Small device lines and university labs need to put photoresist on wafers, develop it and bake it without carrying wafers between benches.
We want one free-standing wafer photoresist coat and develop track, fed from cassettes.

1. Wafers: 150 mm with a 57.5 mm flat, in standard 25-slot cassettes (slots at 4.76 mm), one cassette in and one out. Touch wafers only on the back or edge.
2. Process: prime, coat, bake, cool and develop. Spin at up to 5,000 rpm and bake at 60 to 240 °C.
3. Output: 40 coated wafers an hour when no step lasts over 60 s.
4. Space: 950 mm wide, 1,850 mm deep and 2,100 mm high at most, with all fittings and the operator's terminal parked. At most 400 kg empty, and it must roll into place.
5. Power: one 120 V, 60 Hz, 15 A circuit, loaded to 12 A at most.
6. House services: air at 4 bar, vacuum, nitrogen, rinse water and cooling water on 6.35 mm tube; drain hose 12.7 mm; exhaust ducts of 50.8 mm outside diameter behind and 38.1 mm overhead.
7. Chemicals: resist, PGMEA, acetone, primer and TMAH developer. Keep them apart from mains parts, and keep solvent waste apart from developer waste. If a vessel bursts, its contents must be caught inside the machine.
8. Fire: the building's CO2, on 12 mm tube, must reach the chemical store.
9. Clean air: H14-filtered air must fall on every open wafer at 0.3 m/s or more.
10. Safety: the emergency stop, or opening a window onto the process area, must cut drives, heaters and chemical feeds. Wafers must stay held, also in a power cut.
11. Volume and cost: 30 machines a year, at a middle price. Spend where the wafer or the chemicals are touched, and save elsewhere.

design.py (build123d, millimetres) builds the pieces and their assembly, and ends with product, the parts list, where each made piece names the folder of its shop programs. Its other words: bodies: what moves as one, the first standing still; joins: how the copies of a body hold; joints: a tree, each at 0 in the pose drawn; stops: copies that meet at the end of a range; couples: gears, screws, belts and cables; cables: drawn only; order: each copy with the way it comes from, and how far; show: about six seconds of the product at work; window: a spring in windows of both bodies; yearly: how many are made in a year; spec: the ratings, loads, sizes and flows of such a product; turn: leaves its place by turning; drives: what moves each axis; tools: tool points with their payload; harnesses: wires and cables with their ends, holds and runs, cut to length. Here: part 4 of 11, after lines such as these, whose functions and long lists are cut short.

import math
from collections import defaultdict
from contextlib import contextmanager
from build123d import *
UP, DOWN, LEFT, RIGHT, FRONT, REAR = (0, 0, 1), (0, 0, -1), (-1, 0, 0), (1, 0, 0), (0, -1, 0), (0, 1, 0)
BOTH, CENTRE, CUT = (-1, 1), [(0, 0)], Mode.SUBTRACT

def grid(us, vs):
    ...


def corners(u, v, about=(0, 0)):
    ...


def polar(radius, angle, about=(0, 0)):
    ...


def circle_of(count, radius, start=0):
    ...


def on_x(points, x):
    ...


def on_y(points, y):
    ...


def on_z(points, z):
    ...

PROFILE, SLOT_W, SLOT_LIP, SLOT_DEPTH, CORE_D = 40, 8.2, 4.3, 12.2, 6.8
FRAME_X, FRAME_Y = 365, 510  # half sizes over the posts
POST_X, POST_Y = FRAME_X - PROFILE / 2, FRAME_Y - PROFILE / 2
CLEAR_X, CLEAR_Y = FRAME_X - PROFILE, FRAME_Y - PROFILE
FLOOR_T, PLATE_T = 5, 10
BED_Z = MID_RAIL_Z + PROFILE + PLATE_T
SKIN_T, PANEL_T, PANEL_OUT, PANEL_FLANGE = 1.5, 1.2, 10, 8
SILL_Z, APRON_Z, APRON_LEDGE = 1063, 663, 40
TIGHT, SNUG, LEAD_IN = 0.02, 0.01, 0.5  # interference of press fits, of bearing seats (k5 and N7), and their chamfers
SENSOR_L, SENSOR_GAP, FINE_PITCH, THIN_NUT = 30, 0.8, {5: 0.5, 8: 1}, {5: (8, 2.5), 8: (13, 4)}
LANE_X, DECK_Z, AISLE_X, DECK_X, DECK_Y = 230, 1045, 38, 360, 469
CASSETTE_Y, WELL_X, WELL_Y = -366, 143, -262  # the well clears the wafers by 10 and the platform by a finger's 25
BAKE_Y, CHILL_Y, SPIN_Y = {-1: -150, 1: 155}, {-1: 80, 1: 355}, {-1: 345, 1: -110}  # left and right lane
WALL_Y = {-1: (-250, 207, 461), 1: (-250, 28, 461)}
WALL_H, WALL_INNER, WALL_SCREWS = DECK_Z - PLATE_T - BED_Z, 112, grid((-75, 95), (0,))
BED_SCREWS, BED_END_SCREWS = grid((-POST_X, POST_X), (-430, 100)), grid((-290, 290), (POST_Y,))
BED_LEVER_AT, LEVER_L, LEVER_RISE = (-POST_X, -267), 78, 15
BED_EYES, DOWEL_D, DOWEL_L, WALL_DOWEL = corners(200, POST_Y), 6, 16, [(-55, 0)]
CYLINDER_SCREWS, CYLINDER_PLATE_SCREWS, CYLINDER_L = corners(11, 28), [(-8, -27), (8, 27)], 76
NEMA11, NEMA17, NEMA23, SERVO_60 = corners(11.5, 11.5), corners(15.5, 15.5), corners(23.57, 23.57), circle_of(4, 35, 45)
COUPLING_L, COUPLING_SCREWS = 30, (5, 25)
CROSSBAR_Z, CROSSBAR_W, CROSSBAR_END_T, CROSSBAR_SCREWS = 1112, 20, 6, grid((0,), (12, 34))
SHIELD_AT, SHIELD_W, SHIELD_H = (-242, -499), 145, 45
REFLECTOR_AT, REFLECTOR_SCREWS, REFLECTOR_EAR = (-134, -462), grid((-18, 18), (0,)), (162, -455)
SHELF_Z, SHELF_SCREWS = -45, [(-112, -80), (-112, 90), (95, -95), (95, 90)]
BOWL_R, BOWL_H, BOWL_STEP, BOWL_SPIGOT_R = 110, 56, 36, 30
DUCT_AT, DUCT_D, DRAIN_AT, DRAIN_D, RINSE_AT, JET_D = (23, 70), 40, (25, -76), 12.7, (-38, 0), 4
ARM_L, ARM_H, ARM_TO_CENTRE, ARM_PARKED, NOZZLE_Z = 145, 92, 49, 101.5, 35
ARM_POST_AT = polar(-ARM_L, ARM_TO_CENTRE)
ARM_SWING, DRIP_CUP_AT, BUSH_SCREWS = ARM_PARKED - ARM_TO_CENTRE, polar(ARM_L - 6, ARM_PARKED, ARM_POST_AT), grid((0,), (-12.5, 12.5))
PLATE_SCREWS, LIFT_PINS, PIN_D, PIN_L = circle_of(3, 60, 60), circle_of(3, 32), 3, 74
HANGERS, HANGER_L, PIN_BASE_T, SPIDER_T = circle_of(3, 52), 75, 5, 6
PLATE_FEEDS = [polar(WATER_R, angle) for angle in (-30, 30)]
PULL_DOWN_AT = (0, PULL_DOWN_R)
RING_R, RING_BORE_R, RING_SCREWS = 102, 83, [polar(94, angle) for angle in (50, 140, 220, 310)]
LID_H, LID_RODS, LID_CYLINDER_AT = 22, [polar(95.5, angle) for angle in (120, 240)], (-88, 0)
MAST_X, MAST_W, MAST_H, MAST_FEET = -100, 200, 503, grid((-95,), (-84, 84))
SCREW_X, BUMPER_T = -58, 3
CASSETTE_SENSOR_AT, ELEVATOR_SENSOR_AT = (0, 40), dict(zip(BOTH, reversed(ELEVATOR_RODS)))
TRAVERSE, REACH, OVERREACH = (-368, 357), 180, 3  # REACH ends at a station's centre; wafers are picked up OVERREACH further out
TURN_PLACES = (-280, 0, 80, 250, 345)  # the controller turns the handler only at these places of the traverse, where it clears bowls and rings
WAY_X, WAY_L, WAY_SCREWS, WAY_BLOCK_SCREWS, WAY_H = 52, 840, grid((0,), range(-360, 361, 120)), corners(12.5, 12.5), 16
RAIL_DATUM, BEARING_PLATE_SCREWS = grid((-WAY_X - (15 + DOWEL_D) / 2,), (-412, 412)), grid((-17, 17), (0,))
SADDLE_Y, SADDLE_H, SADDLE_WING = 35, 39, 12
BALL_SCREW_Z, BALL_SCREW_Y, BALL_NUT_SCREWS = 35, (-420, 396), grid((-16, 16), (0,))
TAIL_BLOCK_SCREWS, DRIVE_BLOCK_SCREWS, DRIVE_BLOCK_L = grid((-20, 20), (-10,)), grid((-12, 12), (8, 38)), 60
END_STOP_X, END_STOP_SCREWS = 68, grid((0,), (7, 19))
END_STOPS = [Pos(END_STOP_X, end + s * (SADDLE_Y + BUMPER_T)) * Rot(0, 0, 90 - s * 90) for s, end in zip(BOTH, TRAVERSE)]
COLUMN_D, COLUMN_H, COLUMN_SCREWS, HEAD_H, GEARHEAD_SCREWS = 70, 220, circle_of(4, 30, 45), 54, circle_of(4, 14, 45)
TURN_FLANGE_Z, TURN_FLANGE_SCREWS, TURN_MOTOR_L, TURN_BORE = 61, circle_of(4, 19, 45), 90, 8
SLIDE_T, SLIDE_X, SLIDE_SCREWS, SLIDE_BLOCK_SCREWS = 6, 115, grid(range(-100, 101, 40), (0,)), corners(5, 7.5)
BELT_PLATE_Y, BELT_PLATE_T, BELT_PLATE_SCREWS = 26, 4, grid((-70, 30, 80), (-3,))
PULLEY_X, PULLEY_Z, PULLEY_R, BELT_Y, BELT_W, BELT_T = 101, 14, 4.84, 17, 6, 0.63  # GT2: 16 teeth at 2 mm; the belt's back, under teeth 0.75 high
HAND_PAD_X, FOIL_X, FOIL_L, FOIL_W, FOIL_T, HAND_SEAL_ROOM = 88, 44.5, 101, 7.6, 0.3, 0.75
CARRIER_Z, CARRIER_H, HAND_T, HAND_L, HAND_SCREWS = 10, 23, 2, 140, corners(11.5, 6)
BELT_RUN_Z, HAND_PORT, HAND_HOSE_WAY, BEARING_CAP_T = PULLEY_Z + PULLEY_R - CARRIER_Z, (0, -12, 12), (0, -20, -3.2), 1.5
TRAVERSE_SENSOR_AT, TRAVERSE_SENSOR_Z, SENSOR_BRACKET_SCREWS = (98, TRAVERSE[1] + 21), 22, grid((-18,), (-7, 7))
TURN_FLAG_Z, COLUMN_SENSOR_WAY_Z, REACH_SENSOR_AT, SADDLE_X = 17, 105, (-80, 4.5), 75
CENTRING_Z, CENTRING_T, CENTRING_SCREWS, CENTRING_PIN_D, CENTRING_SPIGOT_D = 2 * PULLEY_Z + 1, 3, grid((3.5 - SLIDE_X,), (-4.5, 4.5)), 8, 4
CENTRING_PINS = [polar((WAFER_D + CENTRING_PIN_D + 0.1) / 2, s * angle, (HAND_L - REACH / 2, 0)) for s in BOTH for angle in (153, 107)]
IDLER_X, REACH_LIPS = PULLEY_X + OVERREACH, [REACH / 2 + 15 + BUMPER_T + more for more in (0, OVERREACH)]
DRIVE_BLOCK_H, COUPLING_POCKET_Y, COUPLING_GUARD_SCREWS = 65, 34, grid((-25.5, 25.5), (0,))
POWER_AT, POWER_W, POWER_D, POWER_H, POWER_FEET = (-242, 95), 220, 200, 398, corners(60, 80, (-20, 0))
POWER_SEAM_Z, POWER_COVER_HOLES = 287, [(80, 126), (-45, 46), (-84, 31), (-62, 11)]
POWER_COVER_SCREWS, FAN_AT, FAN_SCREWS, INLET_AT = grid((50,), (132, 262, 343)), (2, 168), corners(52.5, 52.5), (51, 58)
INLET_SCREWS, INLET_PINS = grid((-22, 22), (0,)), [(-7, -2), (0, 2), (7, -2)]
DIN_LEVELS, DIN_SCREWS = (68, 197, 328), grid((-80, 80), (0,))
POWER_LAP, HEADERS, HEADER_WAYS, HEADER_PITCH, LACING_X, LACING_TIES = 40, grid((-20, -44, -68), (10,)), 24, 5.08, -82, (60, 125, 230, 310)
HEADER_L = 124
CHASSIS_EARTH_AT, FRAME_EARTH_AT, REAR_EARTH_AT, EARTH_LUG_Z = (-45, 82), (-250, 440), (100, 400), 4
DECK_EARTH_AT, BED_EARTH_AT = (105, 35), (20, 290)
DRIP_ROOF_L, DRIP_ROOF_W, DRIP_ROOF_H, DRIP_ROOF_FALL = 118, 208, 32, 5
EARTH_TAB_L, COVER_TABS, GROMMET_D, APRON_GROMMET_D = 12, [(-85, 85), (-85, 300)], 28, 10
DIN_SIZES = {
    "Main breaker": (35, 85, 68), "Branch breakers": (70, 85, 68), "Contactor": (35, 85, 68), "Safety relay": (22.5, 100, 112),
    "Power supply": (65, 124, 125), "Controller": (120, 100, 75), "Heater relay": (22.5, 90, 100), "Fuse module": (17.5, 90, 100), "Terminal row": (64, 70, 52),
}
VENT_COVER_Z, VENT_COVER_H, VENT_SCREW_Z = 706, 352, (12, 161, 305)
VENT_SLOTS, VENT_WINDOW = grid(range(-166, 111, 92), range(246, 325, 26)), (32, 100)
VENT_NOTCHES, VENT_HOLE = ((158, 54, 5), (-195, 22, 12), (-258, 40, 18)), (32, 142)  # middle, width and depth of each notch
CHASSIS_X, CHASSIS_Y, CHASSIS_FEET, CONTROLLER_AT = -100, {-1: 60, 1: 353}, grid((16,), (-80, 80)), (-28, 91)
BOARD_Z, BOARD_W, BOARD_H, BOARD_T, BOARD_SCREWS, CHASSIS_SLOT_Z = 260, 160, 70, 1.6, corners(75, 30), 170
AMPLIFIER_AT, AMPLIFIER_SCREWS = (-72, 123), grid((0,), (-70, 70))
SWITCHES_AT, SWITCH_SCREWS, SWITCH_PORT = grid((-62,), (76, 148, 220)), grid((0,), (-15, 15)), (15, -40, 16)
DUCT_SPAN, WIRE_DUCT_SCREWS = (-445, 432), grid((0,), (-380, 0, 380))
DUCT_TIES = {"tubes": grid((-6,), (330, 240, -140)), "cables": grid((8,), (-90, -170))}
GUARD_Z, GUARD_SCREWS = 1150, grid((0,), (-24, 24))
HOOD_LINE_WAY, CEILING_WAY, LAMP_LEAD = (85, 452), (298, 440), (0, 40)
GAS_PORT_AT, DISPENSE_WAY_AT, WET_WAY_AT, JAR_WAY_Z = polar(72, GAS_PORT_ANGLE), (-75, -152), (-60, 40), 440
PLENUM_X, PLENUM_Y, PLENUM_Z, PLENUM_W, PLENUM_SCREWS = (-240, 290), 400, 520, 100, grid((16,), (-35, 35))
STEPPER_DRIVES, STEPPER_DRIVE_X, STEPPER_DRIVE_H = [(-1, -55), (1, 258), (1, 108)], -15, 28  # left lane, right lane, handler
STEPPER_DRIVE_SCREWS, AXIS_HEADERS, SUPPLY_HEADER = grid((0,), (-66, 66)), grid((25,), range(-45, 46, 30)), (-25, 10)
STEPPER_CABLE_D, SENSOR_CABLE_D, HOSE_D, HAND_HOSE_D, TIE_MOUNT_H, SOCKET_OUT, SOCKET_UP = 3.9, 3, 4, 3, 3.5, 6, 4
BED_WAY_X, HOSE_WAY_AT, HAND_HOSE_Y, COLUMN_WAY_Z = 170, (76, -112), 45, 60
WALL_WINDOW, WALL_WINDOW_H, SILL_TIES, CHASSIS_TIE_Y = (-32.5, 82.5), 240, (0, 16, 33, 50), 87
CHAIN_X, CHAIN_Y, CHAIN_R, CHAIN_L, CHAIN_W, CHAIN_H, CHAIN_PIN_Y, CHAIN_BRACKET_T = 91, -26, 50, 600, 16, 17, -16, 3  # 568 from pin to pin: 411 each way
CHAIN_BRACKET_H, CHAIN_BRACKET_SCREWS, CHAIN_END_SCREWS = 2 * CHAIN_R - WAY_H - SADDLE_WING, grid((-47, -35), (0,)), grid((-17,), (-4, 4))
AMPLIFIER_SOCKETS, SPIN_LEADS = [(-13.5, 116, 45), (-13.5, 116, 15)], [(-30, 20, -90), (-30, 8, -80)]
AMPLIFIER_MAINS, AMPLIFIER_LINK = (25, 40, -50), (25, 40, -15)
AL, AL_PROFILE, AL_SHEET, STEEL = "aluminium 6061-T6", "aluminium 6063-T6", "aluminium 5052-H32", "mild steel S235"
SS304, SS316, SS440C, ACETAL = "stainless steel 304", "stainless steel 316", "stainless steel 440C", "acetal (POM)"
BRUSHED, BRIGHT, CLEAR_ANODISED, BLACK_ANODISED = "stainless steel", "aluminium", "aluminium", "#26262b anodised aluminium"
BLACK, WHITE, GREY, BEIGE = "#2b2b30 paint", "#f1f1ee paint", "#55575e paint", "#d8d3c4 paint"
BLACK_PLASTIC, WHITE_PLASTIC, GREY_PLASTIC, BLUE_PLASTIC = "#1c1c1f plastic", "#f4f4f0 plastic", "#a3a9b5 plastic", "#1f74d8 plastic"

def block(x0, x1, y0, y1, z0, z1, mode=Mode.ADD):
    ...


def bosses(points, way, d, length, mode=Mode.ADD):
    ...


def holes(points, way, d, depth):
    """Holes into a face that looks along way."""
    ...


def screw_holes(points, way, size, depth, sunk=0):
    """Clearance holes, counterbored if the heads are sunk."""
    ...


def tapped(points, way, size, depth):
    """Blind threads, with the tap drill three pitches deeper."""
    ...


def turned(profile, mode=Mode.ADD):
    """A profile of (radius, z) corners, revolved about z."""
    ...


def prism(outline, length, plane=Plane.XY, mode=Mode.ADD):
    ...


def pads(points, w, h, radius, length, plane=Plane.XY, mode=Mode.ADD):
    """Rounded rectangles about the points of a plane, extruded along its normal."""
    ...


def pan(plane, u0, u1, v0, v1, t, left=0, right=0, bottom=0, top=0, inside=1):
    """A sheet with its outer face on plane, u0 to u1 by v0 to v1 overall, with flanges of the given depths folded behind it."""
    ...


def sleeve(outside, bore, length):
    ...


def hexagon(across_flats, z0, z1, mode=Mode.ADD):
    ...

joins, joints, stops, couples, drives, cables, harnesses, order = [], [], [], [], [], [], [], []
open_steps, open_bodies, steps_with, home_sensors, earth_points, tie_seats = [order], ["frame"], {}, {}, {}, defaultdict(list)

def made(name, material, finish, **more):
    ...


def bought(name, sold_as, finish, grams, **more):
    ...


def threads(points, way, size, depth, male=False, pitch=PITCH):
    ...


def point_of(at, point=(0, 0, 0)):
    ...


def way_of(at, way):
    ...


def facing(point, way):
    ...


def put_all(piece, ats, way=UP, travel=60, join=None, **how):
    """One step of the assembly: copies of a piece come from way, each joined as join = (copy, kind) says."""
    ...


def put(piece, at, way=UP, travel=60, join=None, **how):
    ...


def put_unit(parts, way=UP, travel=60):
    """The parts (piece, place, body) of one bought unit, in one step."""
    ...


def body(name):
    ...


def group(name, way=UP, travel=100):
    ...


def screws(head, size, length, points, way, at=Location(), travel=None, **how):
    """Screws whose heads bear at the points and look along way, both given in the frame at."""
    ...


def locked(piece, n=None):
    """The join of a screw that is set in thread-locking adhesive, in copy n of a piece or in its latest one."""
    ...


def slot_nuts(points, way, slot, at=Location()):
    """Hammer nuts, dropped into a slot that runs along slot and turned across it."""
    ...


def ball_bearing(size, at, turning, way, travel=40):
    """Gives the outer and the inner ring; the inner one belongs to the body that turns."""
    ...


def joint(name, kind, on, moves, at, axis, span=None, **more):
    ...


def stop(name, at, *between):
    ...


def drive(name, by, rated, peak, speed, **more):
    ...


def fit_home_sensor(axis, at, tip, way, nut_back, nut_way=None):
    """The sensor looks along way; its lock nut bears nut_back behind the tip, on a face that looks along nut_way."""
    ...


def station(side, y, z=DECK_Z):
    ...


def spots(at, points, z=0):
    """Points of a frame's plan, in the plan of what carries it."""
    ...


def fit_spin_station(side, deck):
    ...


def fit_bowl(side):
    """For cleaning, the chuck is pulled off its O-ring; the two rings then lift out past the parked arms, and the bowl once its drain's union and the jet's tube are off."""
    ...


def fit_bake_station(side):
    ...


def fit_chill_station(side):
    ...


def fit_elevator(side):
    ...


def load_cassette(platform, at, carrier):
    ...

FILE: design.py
@made("Centring yoke", AL, BLACK_ANODISED)
def make_centring_yoke():
    """A wafer is picked up 3 too near the hand's root. The hand vents 5 short of home and draws its edge against the four pins, of which its flat faces one at most."""
    (x1, y1), (x2, y2) = CENTRING_PINS[2:]
    half = [(-SLIDE_X - 4, 31), (-50, 31), (x2 - 5, y2 + 7), (x2 + 7, y2 + 7), (x2 + 7, y2 - 5), (x1 + 5, y1 - 7), (-45, 19), (1 - REACH_LIPS[0], 19)]
    with BuildPart() as part:
        prism(half + [(u, -v) for u, v in reversed(half)], CENTRING_T)
        fillet(part.edges().filter_by(Axis.Z), 4)
        holes(on_z(CENTRING_PINS, 0), DOWN, CENTRING_SPIGOT_D, CENTRING_T)
        screw_holes(on_z(CENTRING_SCREWS, 0), DOWN, 3, CENTRING_T)
    return part.part


@made("Centring pin", "PEEK", "#b7a98c plastic", set=True)
def make_centring_pin(staked=True):
    """Bears the edge of a wafer fresh from the bake plate. Its tail is melted down to a head under the yoke."""
    r, spigot, head_d, head_t = CENTRING_PIN_D / 2, CENTRING_SPIGOT_D - 0.1, 6.5, 2.2
    with BuildPart() as part:
        turned([(0, 0), (r, 0), (r, 5), (r - 1.5, 8), (0, 8)])
        bosses([(0, 0, 0)], DOWN, spigot, CENTRING_T)
        bosses([(0, 0, -CENTRING_T)], DOWN, *((head_d, head_t) if staked else (spigot, round(head_t * (head_d / spigot) ** 2, 1))))
    return part.part


def fit_reach(at):
    """The slide on the turntable; x points along the hand."""
    shaft_at = lambda x, y: at * Location(Plane((x, y, PULLEY_Z), UP, FRONT))
    side, carriage = way_of(at, FRONT), at * Pos(-REACH / 2, 0)
    with body("turntable"):
        base = put("Reach base", at)
        screws("Cap", 3, 8, on_z(TURN_FLANGE_SCREWS, -3), UP, at)
        put("Reach rail", at)
        screws("Cap", 3, 8, on_z(SLIDE_SCREWS, 3), UP, at)
        with body("hand"):
            put("Reach block", carriage)
        bumpers = [put("Bumper", at * facing((s * lip, 0, 16), (s, 0, 0)), join=(base, "glue")) for s, lip in zip(BOTH, REACH_LIPS)]
        with group("reach drive", way_of(at, REAR)):
            put("Belt plate", at * Pos(0, BELT_PLATE_Y))
            face = shaft_at(-PULLEY_X, BELT_PLATE_Y + BELT_PLATE_T)
            fit_home_sensor("reach", at, on_y([REACH_SENSOR_AT], 10 + SENSOR_GAP)[0], FRONT, BELT_PLATE_Y + BELT_PLATE_T - 10 - SENSOR_GAP)
            motor = put_unit([("Reach motor", face * Rot(0, 0, -90), "turntable"), ("Reach motor shaft", face, "reach pulley")], way_of(at, REAR))
            screws("Cap", 2.5, 8, on_z(NEMA11, BELT_PLATE_T), UP, face)
            with body("reach pulley"):
                driver = put("Reach pulley", shaft_at(-PULLEY_X, BELT_Y), side)
                screws("Set", 3, 4, [(6, 0, -6)], RIGHT, shaft_at(-PULLEY_X, BELT_Y), 25, join=locked("Reach pulley"))
            _, idler = put_unit([("Idler stud", shaft_at(IDLER_X, BELT_Y), "turntable"), ("Idler pulley", shaft_at(IDLER_X, BELT_Y), "reach idler")], side)
            belt = put("Reach belt", at * Pos(OVERREACH / 2, BELT_Y, PULLEY_Z), side)
            put("Nut M4", at * facing((IDLER_X, BELT_PLATE_Y + BELT_PLATE_T, PULLEY_Z), REAR), way_of(at, REAR), 15, locked("Idler stud"))
        screws("Cap", 3, 10, on_y(BELT_PLATE_SCREWS, BELT_PLATE_Y + BELT_PLATE_T), REAR, at)
    with body("hand"):
        carrier = put("Hand carrier", carriage * Pos(0, 0, CARRIER_Z), side)
        top = carriage * Pos(0, 0, CARRIER_Z + CARRIER_H)
        screws("Cap", 3, 20, on_z(SLIDE_BLOCK_SCREWS, -6), UP, top, 30)
        screws("Set", 3, 6, [(0, BELT_Y, CARRIER_Z + BELT_RUN_Z + BELT_T + 6)], UP, carriage, join=locked("Hand carrier"))
        put("Hand barb", carriage * Pos(0, 0, CARRIER_Z) * facing(HAND_PORT, FRONT), side, 10)
        put("Hand seal", top * Pos(0, 0, -HAND_SEAL_ROOM / 2), UP, 20)
        with group("hand"):
            hand = put("Hand", top)
            put("Hand foil", top, DOWN, join=(hand, "glue"))
        screws("Button", 3, 8, on_z(HAND_SCREWS, HAND_T), UP, top)
    with body("turntable"):
        seat = at * Pos(0, 0, CENTRING_Z)
        with group("centring yoke"):
            yoke = put("Centring yoke", seat)
            put_all("Centring pin", [seat * Pos(x, y, CENTRING_T) for x, y in CENTRING_PINS], join=(yoke, "stake"))
        screws("Button", 3, 8, on_z(CENTRING_SCREWS, CENTRING_T), UP, seat)
    joint("reach", "slide", "turntable", "hand", point_of(carriage), way_of(at, RIGHT), [0, REACH + OVERREACH], after={"traverse": CHILL_Y[-1]})
    joint("reach pulley", "hinge", "turntable", "reach pulley", point_of(shaft_at(-PULLEY_X, BELT_Y)), way_of(at, REAR))
    joint("reach idler", "hinge", "turntable", "reach idler", point_of(shaft_at(IDLER_X, BELT_Y)), way_of(at, REAR))
    couples.append({"follows": "reach pulley", "drive": "reach", "ratio": 360 / 32, "between": [driver, carrier], "belt": belt})
    couples.append({"follows": "reach idler", "drive": "reach pulley", "ratio": 1, "between": [idler, driver], "belt": belt})
    for end, bumper in zip((0, REACH + OVERREACH), bumpers):
        stop("reach", end, carrier, bumper)
    drive("reach", motor, 8, 11, 400)
    return hand, top * Pos(HAND_L, 0, HAND_T)

def fit_handler():
    bed, (tail_y, head_y) = Pos(0, 0, BED_Z), BALL_SCREW_Y
    along = lambda y: Location(Plane((0, y, BED_Z + BALL_SCREW_Z), UP, REAR))
    saddle_at = bed * Pos(0, 0, WAY_H)
    head_at = saddle_at * Pos(0, 0, SADDLE_H + COLUMN_H)
    put_all("Dowel", [bed * Pos(x, y, 3 - DOWEL_L) for x, y in RAIL_DATUM], join=("Bed-1", "press"))  # the left rail is pushed against these, and the saddle sets the right one
    for s in BOTH:
        put("Traverse rail", bed * Pos(s * WAY_X, 0))
        screws("Cap", 3, 14, on_z(WAY_SCREWS, 6.5), UP, bed * Pos(s * WAY_X, 0))
    chain_foot = fit_chain_end(0)
    with body("carriage"):
        put_all("Traverse block", [bed * Pos(s * WAY_X, 0) for s in BOTH], FRONT, 470)
        with group("saddle"):
            saddle = put("Saddle", saddle_at)
            put("Column", saddle_at * Pos(0, 0, SADDLE_H))
            screws("Cap", 4, 45, on_z(COLUMN_SCREWS, 5), DOWN, saddle_at)
            nut_at = bed * Pos(0, -SADDLE_Y, BALL_SCREW_Z)
            nut, screw = put_unit([("Ball nut", nut_at, "carriage"), ("Ball screw", along(0), "traverse screw")], FRONT, 480)
            screws("Cap", 4, 16, on_y(BALL_NUT_SCREWS, -8), FRONT, nut_at)
        screws("Cap", 3, 16, [(s * WAY_X + x, y, SADDLE_WING) for s in BOTH for x, y in WAY_BLOCK_SCREWS], UP, saddle_at)
    keeper = bed * Location(Plane((0, head_y, BALL_SCREW_Z), RIGHT, FRONT))
    put("Bearing plate", keeper, REAR)
    floating, fixed = ball_bearing("608", along(tail_y - 7), "traverse screw", FRONT), ball_bearing("608", along(head_y), "traverse screw", REAR)
    joins.extend([inner, screw, "press"] for _, inner in (floating, fixed))
    with body("traverse screw"):
        put("Bearing nut", along(head_y + 7), REAR, 30)
    for piece, y, way, bolts, grip in (("Tail block", tail_y, FRONT, TAIL_BLOCK_SCREWS, None), ("Drive block", head_y, REAR, DRIVE_BLOCK_SCREWS, (fixed[0], "press"))):
        put(piece, bed * Pos(0, y), way, join=grip)
        screws("Cap", 5, 20, on_z(bolts, -PLATE_T), DOWN, bed * Pos(0, y))
    screws("Button", 3, 8, on_z(BEARING_PLATE_SCREWS, BEARING_CAP_T), UP, keeper)
    face = along(head_y + DRIVE_BLOCK_L) * Rot(180, 0, 0)
    with body("traverse screw"):
        put("Coupling", along(head_y + 19), REAR)
        motor = put_unit([("Traverse motor", face, "frame"), ("Traverse motor shaft", face, "traverse screw")], REAR)
        screws("Set", 4, 6, on_x(grid((0,), COUPLING_SCREWS), 9.5), RIGHT, along(head_y + 19), 40, join=locked("Coupling"))
    screws("Cap", 4, 16, on_z(NEMA23, -6), DOWN, face, 65)
    guard = bed * Pos(0, head_y + COUPLING_POCKET_Y, DRIVE_BLOCK_H)
    put("Coupling guard", guard)
    screws("Button", 3, 8, on_z(COUPLING_GUARD_SCREWS, SKIN_T), UP, guard)
    for at, end in zip(END_STOPS, TRAVERSE):
        post = put("End stop", bed * at)
        screws("Cap", 4, 30, on_z(END_STOP_SCREWS, 22), UP, bed * at)
        stop("traverse", end, saddle, put("Bumper", bed * at * facing((0, 0, WAY_H + SADDLE_WING / 2), REAR), join=(post, "glue")))
    joint("traverse", "slide", "frame", "carriage", point_of(saddle_at), REAR, TRAVERSE)
    joint("traverse screw", "hinge", "frame", "traverse screw", point_of(along(0)), REAR)
    couples.append({"follows": "traverse screw", "drive": "traverse", "ratio": -360 / 20, "between": [screw, nut], "unit": True})
    drive("traverse", motor, 125, 250, 400)
    bracket = bed * Pos(*TRAVERSE_SENSOR_AT)
    overhang = TRAVERSE_SENSOR_AT[0] - SADDLE_X - SENSOR_GAP / 2  # it sees the aluminium saddle at 0.4 of its range
    put("Sensor bracket", bracket)
    screws("Button", 4, 10, on_z(SENSOR_BRACKET_SCREWS, 2), UP, bracket)
    fit_home_sensor("traverse", bracket, (-overhang, 0, TRAVERSE_SENSOR_Z), LEFT, overhang)
    put("Lock nut M5", bracket * facing((-2, 0, TRAVERSE_SENSOR_Z), LEFT), LEFT, 25)
    fit_energy_chain(chain_foot)

    with body("carriage"):
        with group("turn head", UP, 120):
            head = put("Turn head", head_at)
            motor = put_unit([("Turn motor", head_at, "carriage"), ("Turn motor shaft", head_at, "turntable")], DOWN)
            screws("Cap", 3, 12, on_z(GEARHEAD_SCREWS, 6), UP, head_at, 70)
            with group("turn shaft", UP, 60):
                rings = [ball_bearing("6004", head_at * Pos(0, 0, 42), "turntable", UP)]
                put("Bearing cap", head_at * Pos(0, 0, HEAD_H))
                with body("turntable"):
                    shaft = put("Turn shaft", head_at)
                put("Bearing spacer", head_at * Pos(0, 0, 36), DOWN)
                rings.append(ball_bearing("6004", head_at * Pos(0, 0, 24), "turntable", DOWN))
                with body("turntable"):
                    put("Turn circlip", head_at * Pos(0, 0, 22.8), DOWN, 20, (shaft, "snap"))
            with body("turntable"):
                screws("Set", 4, 8, [(13.5, 0, TURN_FLAG_Z)], RIGHT, head_at, 40, join=locked("Turn shaft"))  # stands proud as the home flag
            fit_home_sensor("turn", head_at, (0, 13.7 + SENSOR_GAP, TURN_FLAG_Z), FRONT, COLUMN_D / 2 - 14.7 - SENSOR_GAP)
            for outer, inner in rings:
                joins.extend([[outer, head, "press"], [inner, shaft, "press"]])
        screws("Cap", 4, 65, on_z(COLUMN_SCREWS, HEAD_H + BEARING_CAP_T), UP, head_at)
    joint("turn", "hinge", "carriage", "turntable", point_of(head_at), UP, [-5, 185], after={"traverse": TURN_PLACES[2]})
    drive("turn", motor, 1.5, 3, 240)
    return head_at * Pos(0, 0, TURN_FLANGE_Z + SLIDE_T) * Rot(0, 0, 180)


# ---------------------------------------------------------------- Bed, walls and decks

BED_SENSORS = [spots(station(side, CASSETTE_Y), [at])[0] for side, at in ELEVATOR_SENSOR_AT.items()]


@made("Bed", AL, BLACK_ANODISED)
def make_bed():
    with BuildPart() as part:
        pads(CENTRE, 712, 1000, 3, -PLATE_T)
        pads(corners(FRAME_X, FRAME_Y), 2 * PROFILE + 2, 2 * PROFILE + 2, 3, -PLATE_T, mode=CUT)
        pads([(-FRAME_X, FRAME_Y)], 64, 2 * (FRAME_Y - WALL_Y[-1][1]) - PLATE_T, 3, -PLATE_T, mode=CUT)
        screw_holes(on_z([*BED_SCREWS, *BED_END_SCREWS, BED_LEVER_AT], 0), UP, 6, PLATE_T)
        holes(on_z(BED_EYES, 0), UP, 8, PLATE_T)  # take the eye bolts by which the built bed is lowered into the frame
        screw_holes(spots(Pos(0, BALL_SCREW_Y[0]), TAIL_BLOCK_SCREWS) + spots(Pos(0, BALL_SCREW_Y[1]), DRIVE_BLOCK_SCREWS), UP, 5, PLATE_T)
        holes([spot for at in END_STOPS for spot in spots(at, END_STOP_SCREWS)] + spots(Pos(*TRAVERSE_SENSOR_AT), SENSOR_BRACKET_SCREWS), UP, 4, PLATE_T)
        holes(spots(Pos(CHAIN_X, CHAIN_Y), CHAIN_END_SCREWS), UP, 3, PLATE_T)
        holes(on_z(RAIL_DATUM, 0), UP, DOWEL_D - SNUG, PLATE_T)
        holes([(*BED_EARTH_AT, 0), *(spots(station(side, BAKE_Y[side]), [DECK_EARTH_AT])[0] for side in BOTH)], UP, 4, PLATE_T)
        holes(BED_SENSORS, UP, 5, PLATE_T)
        holes([(x, y, -PLATE_T) for x, y, _ in BED_SENSORS], DOWN, 12, 4)
        holes([(CHAIN_X, HAND_HOSE_Y, 0), (*HOOD_LINE_WAY, 0)], UP, 22, PLATE_T)
        holes([spot for lane in STEPPER_DRIVES for spot in spots(station(*lane) * Pos(STEPPER_DRIVE_X, 0), STEPPER_DRIVE_SCREWS)], UP, 4, PLATE_T)
        for side, end in zip(BOTH, PLENUM_X):
            elevator, spin = station(side, CASSETTE_Y), station(side, SPIN_Y[side])
            holes(spots(Pos(side * WAY_X, 0), WAY_SCREWS), UP, 3, PLATE_T)
            screw_holes([spot for y in WALL_Y[side] for spot in spots(station(side, y), WALL_SCREWS)], UP, 5, PLATE_T)
            screw_holes(spots(elevator, MAST_FEET, -PLATE_T), DOWN, 5, PLATE_T, sunk=5.5)
            screw_holes(spots(elevator * Pos(SCREW_X, 0), NEMA17), UP, 3, PLATE_T, sunk=4)
            holes(spots(elevator, [(SCREW_X, 0)]), UP, 22.5, PLATE_T)
            holes(spots(spin, [DUCT_AT]), UP, DUCT_D + 12, PLATE_T)
            holes(spots(spin, [DRAIN_AT]), UP, 42, PLATE_T)
            holes(spots(station(side, CHASSIS_Y[side]) * Pos(CHASSIS_X, 0), CHASSIS_FEET), UP, 5, PLATE_T)
            holes([(end + side * x, PLENUM_Y + y, 0) for x, y in PLENUM_SCREWS], UP, 5, PLATE_T)
            holes(spots(spin, [HOSE_WAY_AT]), UP, 22, PLATE_T)
            holes(spots(spin, [WET_WAY_AT]), UP, 40, PLATE_T)
            holes(spots(spin, [DISPENSE_WAY_AT]), UP, 12, PLATE_T)
            pads([(side * BED_WAY_X, y) for y in (CASSETTE_Y + 60, BAKE_Y[side], CHILL_Y[side] - 40)], 50, 70, 12, -PLATE_T, mode=CUT)  # cable ways
        tie_holes("Bed", UP, PLATE_T)
    return part.part


@bought("Bed lever", "ratchet clamping lever with ball knob and stud M6 x 20, steel", BLACK, 75, material="steel", threads=threads([(0, 0, 0)], UP, 6, 20, male=True))
def make_bed_lever():  # clamps the bed to the left rail
    run, rise = polar(1, LEVER_RISE)
    root, way = Vector(0, 0, 22), Vector(0, -run, rise)
    with BuildPart() as part:
        turned([(0, -20), (3, -20), (3, 0), (6.5, 0), (6.5, 10), (8, 10), (8, 29), (6, 31), (0, 31)])
        bosses([root], way, 8, LEVER_L)
        with Locations(root + way * LEVER_L):
            Sphere(8)
    return part.part


def wall(piece, mounts):
    outer = LANE_X - DECK_X
    with BuildPart() as part:
        block(outer, WALL_INNER, -PLATE_T / 2, PLATE_T / 2, 0, WALL_H)
        pads([(sum(WALL_WINDOW) / 2, WALL_H / 2)], WALL_WINDOW[1] - WALL_WINDOW[0], WALL_WINDOW_H, 15, PLATE_T, Plane.XZ.offset(-PLATE_T / 2), CUT)
        tapped(on_z(WALL_SCREWS, 0), DOWN, 5, 14)
        tapped(on_z(WALL_SCREWS, WALL_H), UP, 5, 14)
        holes(on_z(WALL_DOWEL, WALL_H), UP, DOWEL_D - SNUG, DOWEL_L / 2 + 1)
        holes(on_z(WALL_DOWEL, WALL_H), UP, DOWEL_D - 0.2, DOWEL_L / 2 + 3)
        tapped([(outer, 0, z) for z in VENT_SCREW_Z], LEFT, 4, 9)
        screw_holes(on_y(mounts, PLATE_T / 2), REAR, 4, PLATE_T)
        tie_holes(piece, REAR, PLATE_T)
    return part.part


@made("Module wall", AL, CLEAR_ANODISED)
def make_module_wall():
    return wall("Module wall", [(AMPLIFIER_AT[0] + x, AMPLIFIER_AT[1] + z) for x, z in AMPLIFIER_SCREWS])


@made("Switch wall", AL, BLACK_ANODISED)
def make_switch_wall():
    return wall("Switch wall", [(x + dx, z + dz) for x, z in SWITCHES_AT for dx, dz in SWITCH_SCREWS])


DECK_DOWELS = {side: [spots(station(side, y), WALL_DOWEL)[0] for y in WALL_Y[side][::2]] for side in BOTH}


def deck(side):
    spin, bake, chill = (station(side, ys[side]) for ys in (SPIN_Y, BAKE_Y, CHILL_Y))
    corner = [(REFLECTOR_EAR[0], -DECK_Y), REFLECTOR_EAR, (WELL_X, REFLECTOR_EAR[1])] if side < 0 else [(WELL_X, -DECK_Y)]
    outline = [(AISLE_X, -DECK_Y), *corner, (WELL_X, WELL_Y), (DECK_X, WELL_Y), (DECK_X, DECK_Y), (AISLE_X, DECK_Y)]
    with BuildPart() as part:
        prism([(side * x, y) for x, y in outline], -PLATE_T)
        fillet(part.edges().filter_by(Axis.Z), 5)
        sunk = [spot for y in WALL_Y[side] for spot in spots(station(side, y), WALL_SCREWS)]
        screw_holes(sunk + spots(spin, SHELF_SCREWS) + spots(bake * Pos(*LID_CYLINDER_AT), CYLINDER_SCREWS), UP, 5, PLATE_T, sunk=5.5)
        for spot, d in (((0, 0), 2 * BOWL_R + 2), (ARM_POST_AT, 16), (DRIP_CUP_AT, 8), (DISPENSE_WAY_AT, 10)):
            holes(spots(spin, [spot]), UP, d, PLATE_T)
        holes(spots(spin * Pos(*ARM_POST_AT) * Rot(0, 0, ARM_PARKED), BUSH_SCREWS), UP, 3, PLATE_T)
        holes(DECK_DOWELS[side], UP, DOWEL_D + 0.03, PLATE_T)
        screw_holes(spots(bake, RING_SCREWS), UP, 4, PLATE_T)
        holes(spots(bake, [*LID_RODS, PULL_DOWN_AT]), UP, 10, PLATE_T)
        holes(spots(bake, [GAS_PORT_AT]), UP, 10 if side < 0 else 5, PLATE_T)
        holes(spots(bake, [DECK_EARTH_AT]), UP, 4, PLATE_T)
        for at in (bake, chill):
            screw_holes(spots(at, PLATE_SCREWS + LIFT_PINS), UP, 4, PLATE_T)
            holes(spots(at, HANGERS), UP, 5, PLATE_T)
            holes(spots(at, PLATE_FEEDS), UP, 10, PLATE_T)
        if side < 0:
            screw_holes(spots(Pos(*REFLECTOR_AT), REFLECTOR_SCREWS), UP, 4, PLATE_T)
    return part.part


@made("Left deck", AL, BLACK_ANODISED)
def make_left_deck():
    return deck(-1)


@made("Right deck", AL, BLACK_ANODISED)
def make_right_deck():
    return deck(1)


def make_dowel():
    with BuildPart() as part:
        bosses([(0, 0, 0)], UP, DOWEL_D, DOWEL_L)
        chamfer(part.edges().filter_by(GeomType.CIRCLE), DOWEL_D / 10)
    return part.part


@made("Reflector post", ACETAL, WHITE_PLASTIC)
def make_reflector_post():
    with BuildPart() as part:
        block(-28, 28, -5, 5, 0, 158)
        fillet(part.edges().group_by(Axis.Z)[-1].filter_by(Axis.Y), 8)
        tapped(on_z(REFLECTOR_SCREWS, 0), DOWN, 4, 12)
    return part.part


@made("Crossbar", AL, GREY)
def make_crossbar():
    with BuildPart() as part:
        Box(2 * (CLEAR_X - CROSSBAR_END_T), CROSSBAR_W, CROSSBAR_W, align=(Align.CENTER, Align.CENTER, Align.MIN))
    return part.part


@made("Crossbar end", AL, GREY)
def make_crossbar_end():
    with BuildPart() as part:
        block(0, CROSSBAR_END_T, -15, 15, 0, CROSSBAR_Z + CROSSBAR_W - SILL_Z)
        screw_holes(on_x(CROSSBAR_SCREWS, 0), LEFT, 6, CROSSBAR_END_T)
    return part.part


@made("Crossbar foot", AL, GREY)
def make_crossbar_foot():
    with BuildPart() as part:
        block(-40, 40, -3, 3, 0, CROSSBAR_Z - SILL_Z)
    return part.part


@made("Crossbar shield", AL, GREY)
def make_crossbar_shield():  # keeps fingers from under the send elevator's platform
    with BuildPart() as part:
        block(-SHIELD_W / 2, SHIELD_W / 2, -3, 3, -SHIELD_H, 0)
    return part.part


def fit_crossbar():
    ends = [Pos(s * CLEAR_X, -POST_Y, SILL_Z) * Rot(0, 0, 90 + s * 90) for s in BOTH]
    for at in ends:
        slot_nuts(on_x(CROSSBAR_SCREWS, 0), RIGHT, UP, at)
    with group("crossbar", FRONT):
        bar = put("Crossbar", Pos(0, -POST_Y, CROSSBAR_Z))
        put_all("Crossbar end", ends, DOWN, 90, (bar, "weld"))
        put("Crossbar foot", Pos(-20, -POST_Y, SILL_Z), DOWN, join=(bar, "weld"))
        put("Crossbar shield", Pos(*SHIELD_AT, CROSSBAR_Z), DOWN, join=(bar, "weld"))
    for at in ends:
        screws("Button", 6, 16, on_x(CROSSBAR_SCREWS, CROSSBAR_END_T), RIGHT, at, SHIELD_W + 35)


def fit_process_bed():
    """Handler, elevators, walls and exhaust are built on the bed, which is then lowered between the posts; the decks follow."""
    slot_nuts(on_z([*BED_SCREWS, BED_LEVER_AT], BED_Z - PLATE_T), UP, REAR)
    slot_nuts(on_z(BED_END_SCREWS, BED_Z - PLATE_T), UP, RIGHT)
    with group("process bed", UP, 1400):
        put("Bed", Pos(0, 0, BED_Z))
        turntable = fit_handler()
        platforms = [fit_elevator(side) for side in BOTH]
        for lane in STEPPER_DRIVES:
            seat = station(*lane, BED_Z) * Pos(STEPPER_DRIVE_X, 0)
            put("Stepper drive", seat)
            screws("Button", 4, 10, on_z(STEPPER_DRIVE_SCREWS, 3), UP, seat)
        for side in BOTH:
            for n, y in enumerate(WALL_Y[side]):
                fit_wall(station(side, y, BED_Z), side, n)
            fit_module_chassis(side)
            earth_points["bed", side] = put("Earth stud", station(side, BAKE_Y[side], BED_Z) * Pos(*DECK_EARTH_AT))
        earth_points["bed"] = put("Earth stud", facing((*BED_EARTH_AT, BED_Z - PLATE_T), DOWN), DOWN)
        fit_plenum()
    for side in BOTH:
        screws("Button", 6, 20, [(x, y, BED_Z) for x, y in BED_SCREWS if side * x > 0], UP, path=[(0, 0, 22), (side * 150, 0, 0)])
    screws("Button", 6, 20, on_z(BED_END_SCREWS, BED_Z), UP)
    put("Bed lever", Pos(*BED_LEVER_AT, BED_Z), path=[(0, 0, 22), (-150, 0, 0)])
    for side, piece in zip(BOTH, ("Left deck", "Right deck")):
        with group(piece.lower(), UP, 1100):
            plate = put(piece, Pos(0, 0, DECK_Z))
            fit_spin_station(side, plate)
            fit_bake_station(side)
            fit_chill_station(side)
            if side < 0:
                put("Reflector post", Pos(*REFLECTOR_AT, DECK_Z))
                screws("Cap", 4, 20, on_z(REFLECTOR_SCREWS, -PLATE_T), DOWN, Pos(*REFLECTOR_AT, DECK_Z))
        screws("Cap", 5, 16, [spot for y in WALL_Y[side] for spot in spots(station(side, y), WALL_SCREWS, DECK_Z - 5.5)], UP)
        fit_bowl(side)
    hand, wafer_at = fit_reach(turntable)
    load_cassette(*platforms[1])
    with body("hand"):
        put("Wafer", wafer_at, join=(hand, "rests"))  # vacuum holds it
    return [{"on": hand, "at": point_of(wafer_at), "payload_kg": 0.1}, *[{"on": name, "at": point_of(at), "payload_kg": 1.2} for name, at, _ in platforms]]


# ---------------------------------------------------------------- Electrics


@bought("Servo amplifier", "servo amplifier 120 V 400 W for the spin motor", BLACK, 1300, threads=threads(on_y(AMPLIFIER_SCREWS, 0), FRONT, 4, 8))
def make_servo_amplifier():
    with BuildPart() as part:
        block(-25, 25, 0, 104, -92, 92)
        fillet(part.edges().filter_by(Axis.Y), 2)
        prism([(49, 92), (91, 92), (91, 132), (62, 132), (49, 119)], 16, Plane.YZ.offset(-22))  # hood of the set-up plug, with its jackscrews
        bosses(on_z(grid((-14,), (46.5, 93.5)), 92), UP, 6, 14)
        holes(on_x([(55, 118), (86, 115)], -22), LEFT, 4, 2)
        bosses([(-25, 26, 84)], LEFT, 5, 1.5)
        pads([(61, 58)], 70, 40, 1, -0.5, Plane.YZ.offset(-25))  # rating plate
        block(-23, -4, 104, 116, -70, 60)
        holes(on_x(grid((110,), range(-64, -33, 10)), -23), LEFT, 4, 3)  # trimmers
        for (x, y, z), (w, h) in zip(AMPLIFIER_SOCKETS, ((15.4, 20.7), (11.4, 16.4))):
            pads([(x, z)], w, h, 0.3, 8.5, Plane.XZ.offset(-y), CUT)
        for (x, y, z), (w, h) in ((AMPLIFIER_MAINS, (15.4, 15.7)), (AMPLIFIER_LINK, (11.4, 16.4))):
            pads([(y, z)], w, h, 0.3, -8.5, Plane.YZ.offset(x), CUT)
        holes(on_y(AMPLIFIER_SCREWS, 0), FRONT, 4, 8)
    return part.part


PRESSURE_SWITCH = "adjustable pressure and vacuum switch with scale, 24 V"
SWITCH_SCALE = Plane((-27, -32, 14), FRONT, LEFT)


@bought("Switch scale", PRESSURE_SWITCH, WHITE_PLASTIC, 1)
def make_switch_scale():
    with BuildPart() as part:
        pads(CENTRE, 44, 15, 1, 0.8)
        with Locations((0, -3, 0.8)), GridLocations(3.6, 0, 11, 1):
            Box(0.5, 5, 0.6, mode=CUT)
        block(-17, -15.5, -6, 6, 0.8, 1)
    return part.part


@bought("Pressure switch", PRESSURE_SWITCH, BLACK_PLASTIC, 220, threads=threads(on_y(SWITCH_SCREWS, 0), REAR, 4, 8))
def make_pressure_switch():
    with BuildPart() as part:
        block(-15, 15, -64, 0, -33, 30)
        block(-28, -15, -57, -7, 4, 24)
        pads(CENTRE, 44, 15, 1, 1, SWITCH_SCALE, CUT)
        bosses(on_x(grid((-60.5, -3.5), (16,)), -15), LEFT, 6, 8)
        bosses([(-15, -32, -16)], LEFT, 26, 20)
        holes([(-35, y - 32, z - 16) for y, z in circle_of(12, 13.5)], LEFT, 3, 12)
        push_in([SWITCH_PORT], RIGHT, HOSE_D)
        holes(on_y(SWITCH_SCREWS, 0), REAR, 4, 8)
    return part.part


@made("Vent cover", AL_SHEET, "#3c3d45 anodised aluminium")
def make_vent_cover():
    front, rear = WALL_Y[-1][:2]
    with BuildPart() as part:
        block(-SKIN_T, 0, front - 8, rear + 5, 0, VENT_COVER_H)
        pads(VENT_SLOTS, 74, 8, 3, -SKIN_T, Plane.YZ, CUT)
        pads([VENT_WINDOW], 105, 55, 1, -SKIN_T, Plane.YZ, CUT)
        for y, w, depth in VENT_NOTCHES:
            pads([(y, VENT_COVER_H)], w, 2 * depth, 1, -SKIN_T, Plane.YZ, CUT)
        holes(on_x([VENT_HOLE], 0), RIGHT, 6, SKIN_T)
        screw_holes(on_x(grid((front, rear), [z + BED_Z - VENT_COVER_Z for z in VENT_SCREW_Z]), 0), RIGHT, 4, SKIN_T)
    return part.part


@made("Module chassis", AL_SHEET, BLACK_ANODISED)
def make_module_chassis():
    with BuildPart() as part:
        pan(Plane((0, 0, 0), FRONT, LEFT), -102, 102, 0, 312, 2, 12, 12, 26)
        pads([CONTROLLER_AT], 92.4, 45.4, 0.3, 2, Plane.YZ, CUT)  # IEC 61554 cut-out for 96 x 48
        holes([(0, y, BOARD_Z + z) for y, z in BOARD_SCREWS], LEFT, 4.2, 2)
        pads([(0, CHASSIS_SLOT_Z)], BOARD_W, 56, 12, 2, Plane.YZ, CUT)  # way for the board's cables
        screw_holes(on_z(CHASSIS_FEET, 0), DOWN, 5, 2)
        tie_holes("Module chassis", RIGHT, 2)
    return part.part


@made("Module board", "FR4", "#1d6b3c plastic")
def make_module_board():  # a lane's hub for supply and bus, with switch inputs and valve outputs
    with BuildPart() as part:
        block(-BOARD_W / 2, BOARD_W / 2, -BOARD_H / 2, BOARD_H / 2, 0, BOARD_T)
        holes(on_z(BOARD_SCREWS, 0), DOWN, 3.2, BOARD_T)
    return part.part


def make_standoff():  # self-clinching; its head and undercut are left out
    return sleeve(4.2, 3, 8)


@bought("Temperature controller", "PID temperature controller 96 x 48, type K, 24 V 5 W, with panel clips", BLACK_PLASTIC, 250)
def make_temperature_controller():
    with BuildPart() as part:
        block(-14, 0, -48, 48, -24, 24)
        block(0, 90, -46, 46, -22.5, 22.5)
        block(-14, -13, 0, 44, 2, 20, CUT)
        block(-14, -13, 10, 38, -12, -2, CUT)
        pads([*grid((-37, -23, -9), (11,)), *grid((-37, -23), (-9,))], 11, 13, 3, -1, Plane.YZ.offset(-14))
        holes(on_x(grid(range(8, 39, 10), (-19,)), -14), LEFT, 3, 1)  # output lamps
        for s in BOTH:
            prism([(2.1, s * 45), (2.1, s * 46.8), (10, s * 45)], 16, Plane.XY.offset(-8))
    return part.part


@bought("Wiring duct", "slotted wiring duct 40 x 40, PVC, cut to length, with clip-in tie holders", GREY_PLASTIC, 260)
def make_wiring_duct():
    front, rear = DUCT_SPAN
    with BuildPart() as part:
        prism([(-19, 0), (19, 0), (19, -40), (17.5, -40), (17.5, -1.5), (-17.5, -1.5), (-17.5, -40), (-19, -40)], rear - front, Plane.XZ.offset(-rear))
        with BuildSketch(Plane.YZ):  # each slot narrows at the fingers' tips, which keep the wires in
            with Locations(*grid(range(rear - 17, front + 10, -20), (-24,))):
                Rectangle(7, 20)
                Rectangle(2, 20, align=(Align.CENTER, Align.MAX))
        extrude(amount=20, both=True, mode=CUT)
        screw_holes(on_z(WIRE_DUCT_SCREWS, 0), UP, 6, 1.5)
        for x, y in DUCT_TIES["tubes"] + DUCT_TIES["cables"]:
            tie_bridge(x, y, -1.5, -1)
    return part.part


@made("Power chassis", "steel DC01", BEIGE)
def make_power_chassis():
    side = POWER_W / 2 - SKIN_T
    with BuildPart() as part:
        pan(Plane.YZ.offset(POWER_D / 2), -side, side, 0, POWER_H, SKIN_T, POWER_LAP + 22, POWER_LAP + 22, POWER_D - 4, POWER_D - 4)
        screw_holes(on_z(POWER_FEET, 0), DOWN, 5, SKIN_T)
        screw_holes([(POWER_D / 2, y, z) for z in DIN_LEVELS for y, _ in DIN_SCREWS], RIGHT, 4, SKIN_T)
        holes(on_y(POWER_COVER_SCREWS, side), REAR, 5.4, 2 * side)
        pads(HEADERS, 14.4, HEADER_L + 0.4, 0.3, -SKIN_T, Plane.XY.offset(POWER_H), CUT)
        pads(grid((45,), range(-84, 85, 12)), 70, 6, 2.5, -SKIN_T, Plane.XY.offset(POWER_H), CUT)  # the fan's air leaves here
        holes([(*CHASSIS_EARTH_AT, POWER_H)], UP, 5.4, SKIN_T)
    return part.part


@made("Lacing bar", "steel DC01", BEIGE)
def make_lacing_bar():  # carries the loom and props the chassis' top under the plugs
    with BuildPart() as part:
        pan(Plane.YZ, -8, 8, SKIN_T, POWER_H - SKIN_T, 2, bottom=12, top=12)
    return part.part


@made("Drip roof", "steel DC01", BEIGE)
def make_drip_roof():  # covers the chassis' vents, and sheds what comes down the bed's cable way into the sump tray
    rise = DRIP_ROOF_L * math.tan(math.radians(DRIP_ROOF_FALL))
    with BuildPart() as part:
        pan(Plane.XY, 0, DRIP_ROOF_L, -DRIP_ROOF_W / 2, DRIP_ROOF_W / 2, SKIN_T, bottom=DRIP_ROOF_H, top=DRIP_ROOF_H)
        prism([(0, -DRIP_ROOF_H), (DRIP_ROOF_L, -DRIP_ROOF_H), (DRIP_ROOF_L, rise - DRIP_ROOF_H)], DRIP_ROOF_W, Plane.XZ.offset(-DRIP_ROOF_W / 2), CUT)
    return part.part


@bought("Panel header", "feed-through socket header 5.08, 24 ways, finger-proof IP20, 300 V 12 A, snap-in", "#3f9a56 plastic", 48)
def make_panel_header():
    with BuildPart() as part:
        pads(CENTRE, HEADER_L + 6, 19, 1, 10)
        pads(CENTRE, HEADER_L, 14, 0.5, -12)
        pads(CENTRE, HEADER_WAYS * HEADER_PITCH + 0.6, 15.4, 0.3, -8.5, Plane.XY.offset(10), CUT)
        with Locations((0, 0, 5)), GridLocations(HEADER_PITCH, 0, HEADER_WAYS, 1):
            Box(4, 4, 8)  # each contact lies deep in a sleeve of its own
            Box(1.4, 1.4, 8, mode=CUT)
        for s in BOTH:
            prism([(s * (HEADER_L / 2 + u), z) for u, z in ((-1, -1.6), (0.8, -1.6), (-1, -9))], 8, Plane.XZ.offset(-4))
    return part.part


@bought("Earth stud", "earth stud M4, brass, with toothed washer and captive clamp nut", "brass", 3.8, threads=threads([(0, 0, 0)], UP, 4, 3.5, male=True))
def make_earth_stud():
    with BuildPart() as part:
        bosses([(0, 0, -3.5)], UP, 4, 16)
        hexagon(8, 0, EARTH_LUG_Z)
        hexagon(7, EARTH_LUG_Z + 2, EARTH_LUG_Z + 5.2)
    return part.part


@bought("Earth tab", "weld-on earthing tab 6.3 x 0.8, stainless", BRUSHED, 0.8, material=SS304)
def make_earth_tab():
    with BuildPart() as part:
        bosses([(0, 0, 0)], UP, 8, 1)
        block(-3.15, 3.15, -0.4, 0.4, 1, EARTH_TAB_L)  # IEC 61210
    return part.part


def grommet(hole, t):
    r = hole / 2
    with BuildPart() as part:
        turned([(r - 2, -1.5), (r + 1.5, -1.5), (r + 1.5, 0), (r, 0), (r, t), (r + 1.5, t), (r + 1.5, t + 1.5), (r - 2, t + 1.5)])
    return part.part


@bought("Grommet", "grommet for a 28 mm hole in sheet to 2 mm, EPDM", "black rubber", 1.5, material="rubber EPDM")
def make_grommet():
    return grommet(GROMMET_D, 2)


@bought("Apron grommet", "grommet for a 10 mm hole in sheet to 1.5 mm, EPDM", "black rubber", 0.5, material="rubber EPDM")
def make_apron_grommet():
    return grommet(APRON_GROMMET_D, SKIN_T)


@bought("Guard switch", "coded magnetic guard switch, two channels, 24 V 0.2 A, 10 mm range", BLACK_PLASTIC, 45)
def make_guard_switch():  # its sensing face, +x, stands 2 from the magnet and square to it
    with BuildPart() as part:
        pads([(4, 0)], 32, 64, 3, 4)
        pads([(4, 0)], 32, 32, 3, 34)
        screw_holes(on_z(GUARD_SCREWS, 0), DOWN, 6, 4)
    return part.part


@bought("Guard magnet", "coded actuator magnet 16 x 32 x 7, self-adhesive", BLACK_PLASTIC, 12)
def make_guard_magnet():
    with BuildPart() as part:
        pads(CENTRE, 16, 32, 2, 7)
    return part.part

def power_shell(z0, z1):
    pan(Plane((-POWER_D / 2, 0, 0), FRONT, LEFT), -POWER_W / 2, POWER_W / 2, z0, z1, SKIN_T, POWER_D - POWER_LAP, POWER_D - POWER_LAP)
    screw_holes([(x, POWER_W / 2, z) for x, z in POWER_COVER_SCREWS if z0 < z < z1], REAR, 4, POWER_W)


@made("Power cover", "steel DC01", BEIGE)
def make_power_cover():
    face = -POWER_D / 2
    with BuildPart() as part:
        power_shell(0, POWER_SEAM_Z)
        holes([(face, *FAN_AT)], LEFT, 114, SKIN_T)
        screw_holes([(face, at[0] + y, at[1] + z) for at, bolts in ((FAN_AT, FAN_SCREWS), (INLET_AT, INLET_SCREWS)) for y, z in bolts], LEFT, 4, SKIN_T)
        screw_holes(on_x(POWER_COVER_HOLES, face), LEFT, 3, SKIN_T)
        pads([INLET_AT], 28, 21, 2, SKIN_T, Plane.YZ.offset(face), CUT)
    return part.part


@made("Breaker cover", "steel DC01", BEIGE)
def make_breaker_cover():  # comes off alone, with fan and inlet left wired
    with BuildPart() as part:
        power_shell(POWER_SEAM_Z + 0.5, POWER_H)
    return part.part


@bought("Fan", "fan 120 x 25, 24 V 4 W", BLACK_PLASTIC, 190)
def make_fan():
    with BuildPart() as part:
        pads(CENTRE, 120, 120, 6, 25)
        turned([(62, 4), (90, 4), (90, 21), (62, 21)], CUT)
        bosses(on_z(FAN_SCREWS, 0), UP, 9, 25)
        Hole(57)
        bosses([(0, 0, 2)], UP, 44, 21)
        with Locations((0, 0, 12)), PolarLocations(39, 7):
            Box(40, 26, 1.5, rotation=(40, 0, 0))
        screw_holes(on_z(FAN_SCREWS, 0), DOWN, 4, 25)
    return part.part


@bought("Fan guard", "wire finger guard 120", "chrome", 45)
def make_fan_guard():
    with BuildPart() as part:
        with BuildSketch():
            for r in range(57, 10, -7):
                Circle(r + 0.8)
                Circle(r - 0.8, mode=CUT)
            for angle in (45, 135):
                Rectangle(145, 2, rotation=angle)
            with Locations(*FAN_SCREWS):
                Circle(4.5)
                Circle(2.25, mode=CUT)
        extrude(amount=1.6)
    return part.part


@bought("Mains inlet", "appliance inlet IEC 60320 C14, 120 V 15 A, flanged", BLACK_PLASTIC, 15)
def make_mains_inlet():
    with BuildPart() as part:
        prism([(-28, -6), (-14, -13), (14, -13), (28, -6), (28, 6), (14, 13), (-14, 13), (-28, 6)], 3)
        pads(CENTRE, 27.4, 20.4, 2, -18)
        pads(CENTRE, 24, 16, 2, -16, Plane.XY.offset(3), CUT)
        pads(INLET_PINS, 2, 4, 0.4, 12, Plane.XY.offset(-13))
        screw_holes(on_z(INLET_SCREWS, 0), DOWN, 4, 3)
    return part.part


@bought("Mains plug", "appliance connector IEC 60320 C13, side entry, rewirable, 120 V 15 A", BLACK_PLASTIC, 30)
def make_mains_plug():
    with BuildPart() as part:
        pads([(-10, 0)], 50, 22, 4, 17, Plane.XY.offset(3))
        pads(CENTRE, 23.8, 15.8, 2, -18, Plane.XY.offset(3))
        pads(INLET_PINS, 2 - 2 * TIGHT, 4, 0.4, -15, mode=CUT)  # its spring contacts pinch the pins
    return part.part


@bought("DIN rail", "top-hat rail EN 60715, 35 x 7.5 x 200", "zinc steel", 65)
def make_din_rail():
    half = [(13.5, 0), (13.5, 6.5), (17.5, 6.5), (17.5, 7.5), (12.5, 7.5), (12.5, 1)]
    with BuildPart() as part:
        prism(half + [(-y, z) for y, z in reversed(half)], 200, Plane.YZ.offset(-100))
        screw_holes(on_z(DIN_SCREWS, 0), DOWN, 4, 1)
    return part.part


def rail_device(name, poles=0, lamps=0, slots=0):
    """A housing that clips over the rail's lips, with plain steps above and below its face, which has toggles, lamps or slots."""
    w, h, depth = DIN_SIZES[name]
    row = lambda count, y: [((k + 0.5) * w / count - w / 2, y) for k in range(count)]
    half = [(17.6, 0), (17.6, -1.1), (16.9, -1.1), (17.6, -3), (h / 2, -3), (h / 2, depth - 18), (h / 2 - 18, depth - 18), (h / 2 - 18, depth)]
    with BuildPart() as part:
        prism(half + [(-y, z) for y, z in reversed(half)], w, Plane.YZ.offset(-w / 2))
        if poles:
            pads(row(poles, 6), 12, 7, 1, 8, Plane.XY.offset(depth))
        if lamps:
            holes(on_z(row(lamps, h / 2 - 24), depth), UP, 3, 1)
        if slots:
            with Locations(*on_z(row(slots, 0), depth)):
                Box(w / slots / 2, h / 3, 8, mode=CUT)
    return part.part


@bought("Main breaker", "circuit breaker 2 pole with 30 mA residual-current trip, 120 V 15 A, for DIN rail", WHITE_PLASTIC, 240)
def make_main_breaker():
    return rail_device("Main breaker", 2)


@bought("Branch breakers", "four circuit breakers 1 pole, 120 V 6 A, on a comb busbar, for DIN rail", WHITE_PLASTIC, 500)
def make_branch_breakers():
    return rail_device("Branch breakers", 4)


@bought("Contactor", "modular contactor 3 pole 25 A with a mirror contact, coil 24 V 3 W, for DIN rail", GREY_PLASTIC, 240)
def make_contactor():
    return rail_device("Contactor", slots=1)


@bought("Safety relay", "safety relay, two-channel inputs with cross-short detection for stop button and guard switch, two outputs, feedback loop, 24 V 2 W, for DIN rail", "#f2d51c plastic", 190)
def make_safety_relay():
    return rail_device("Safety relay", lamps=3)
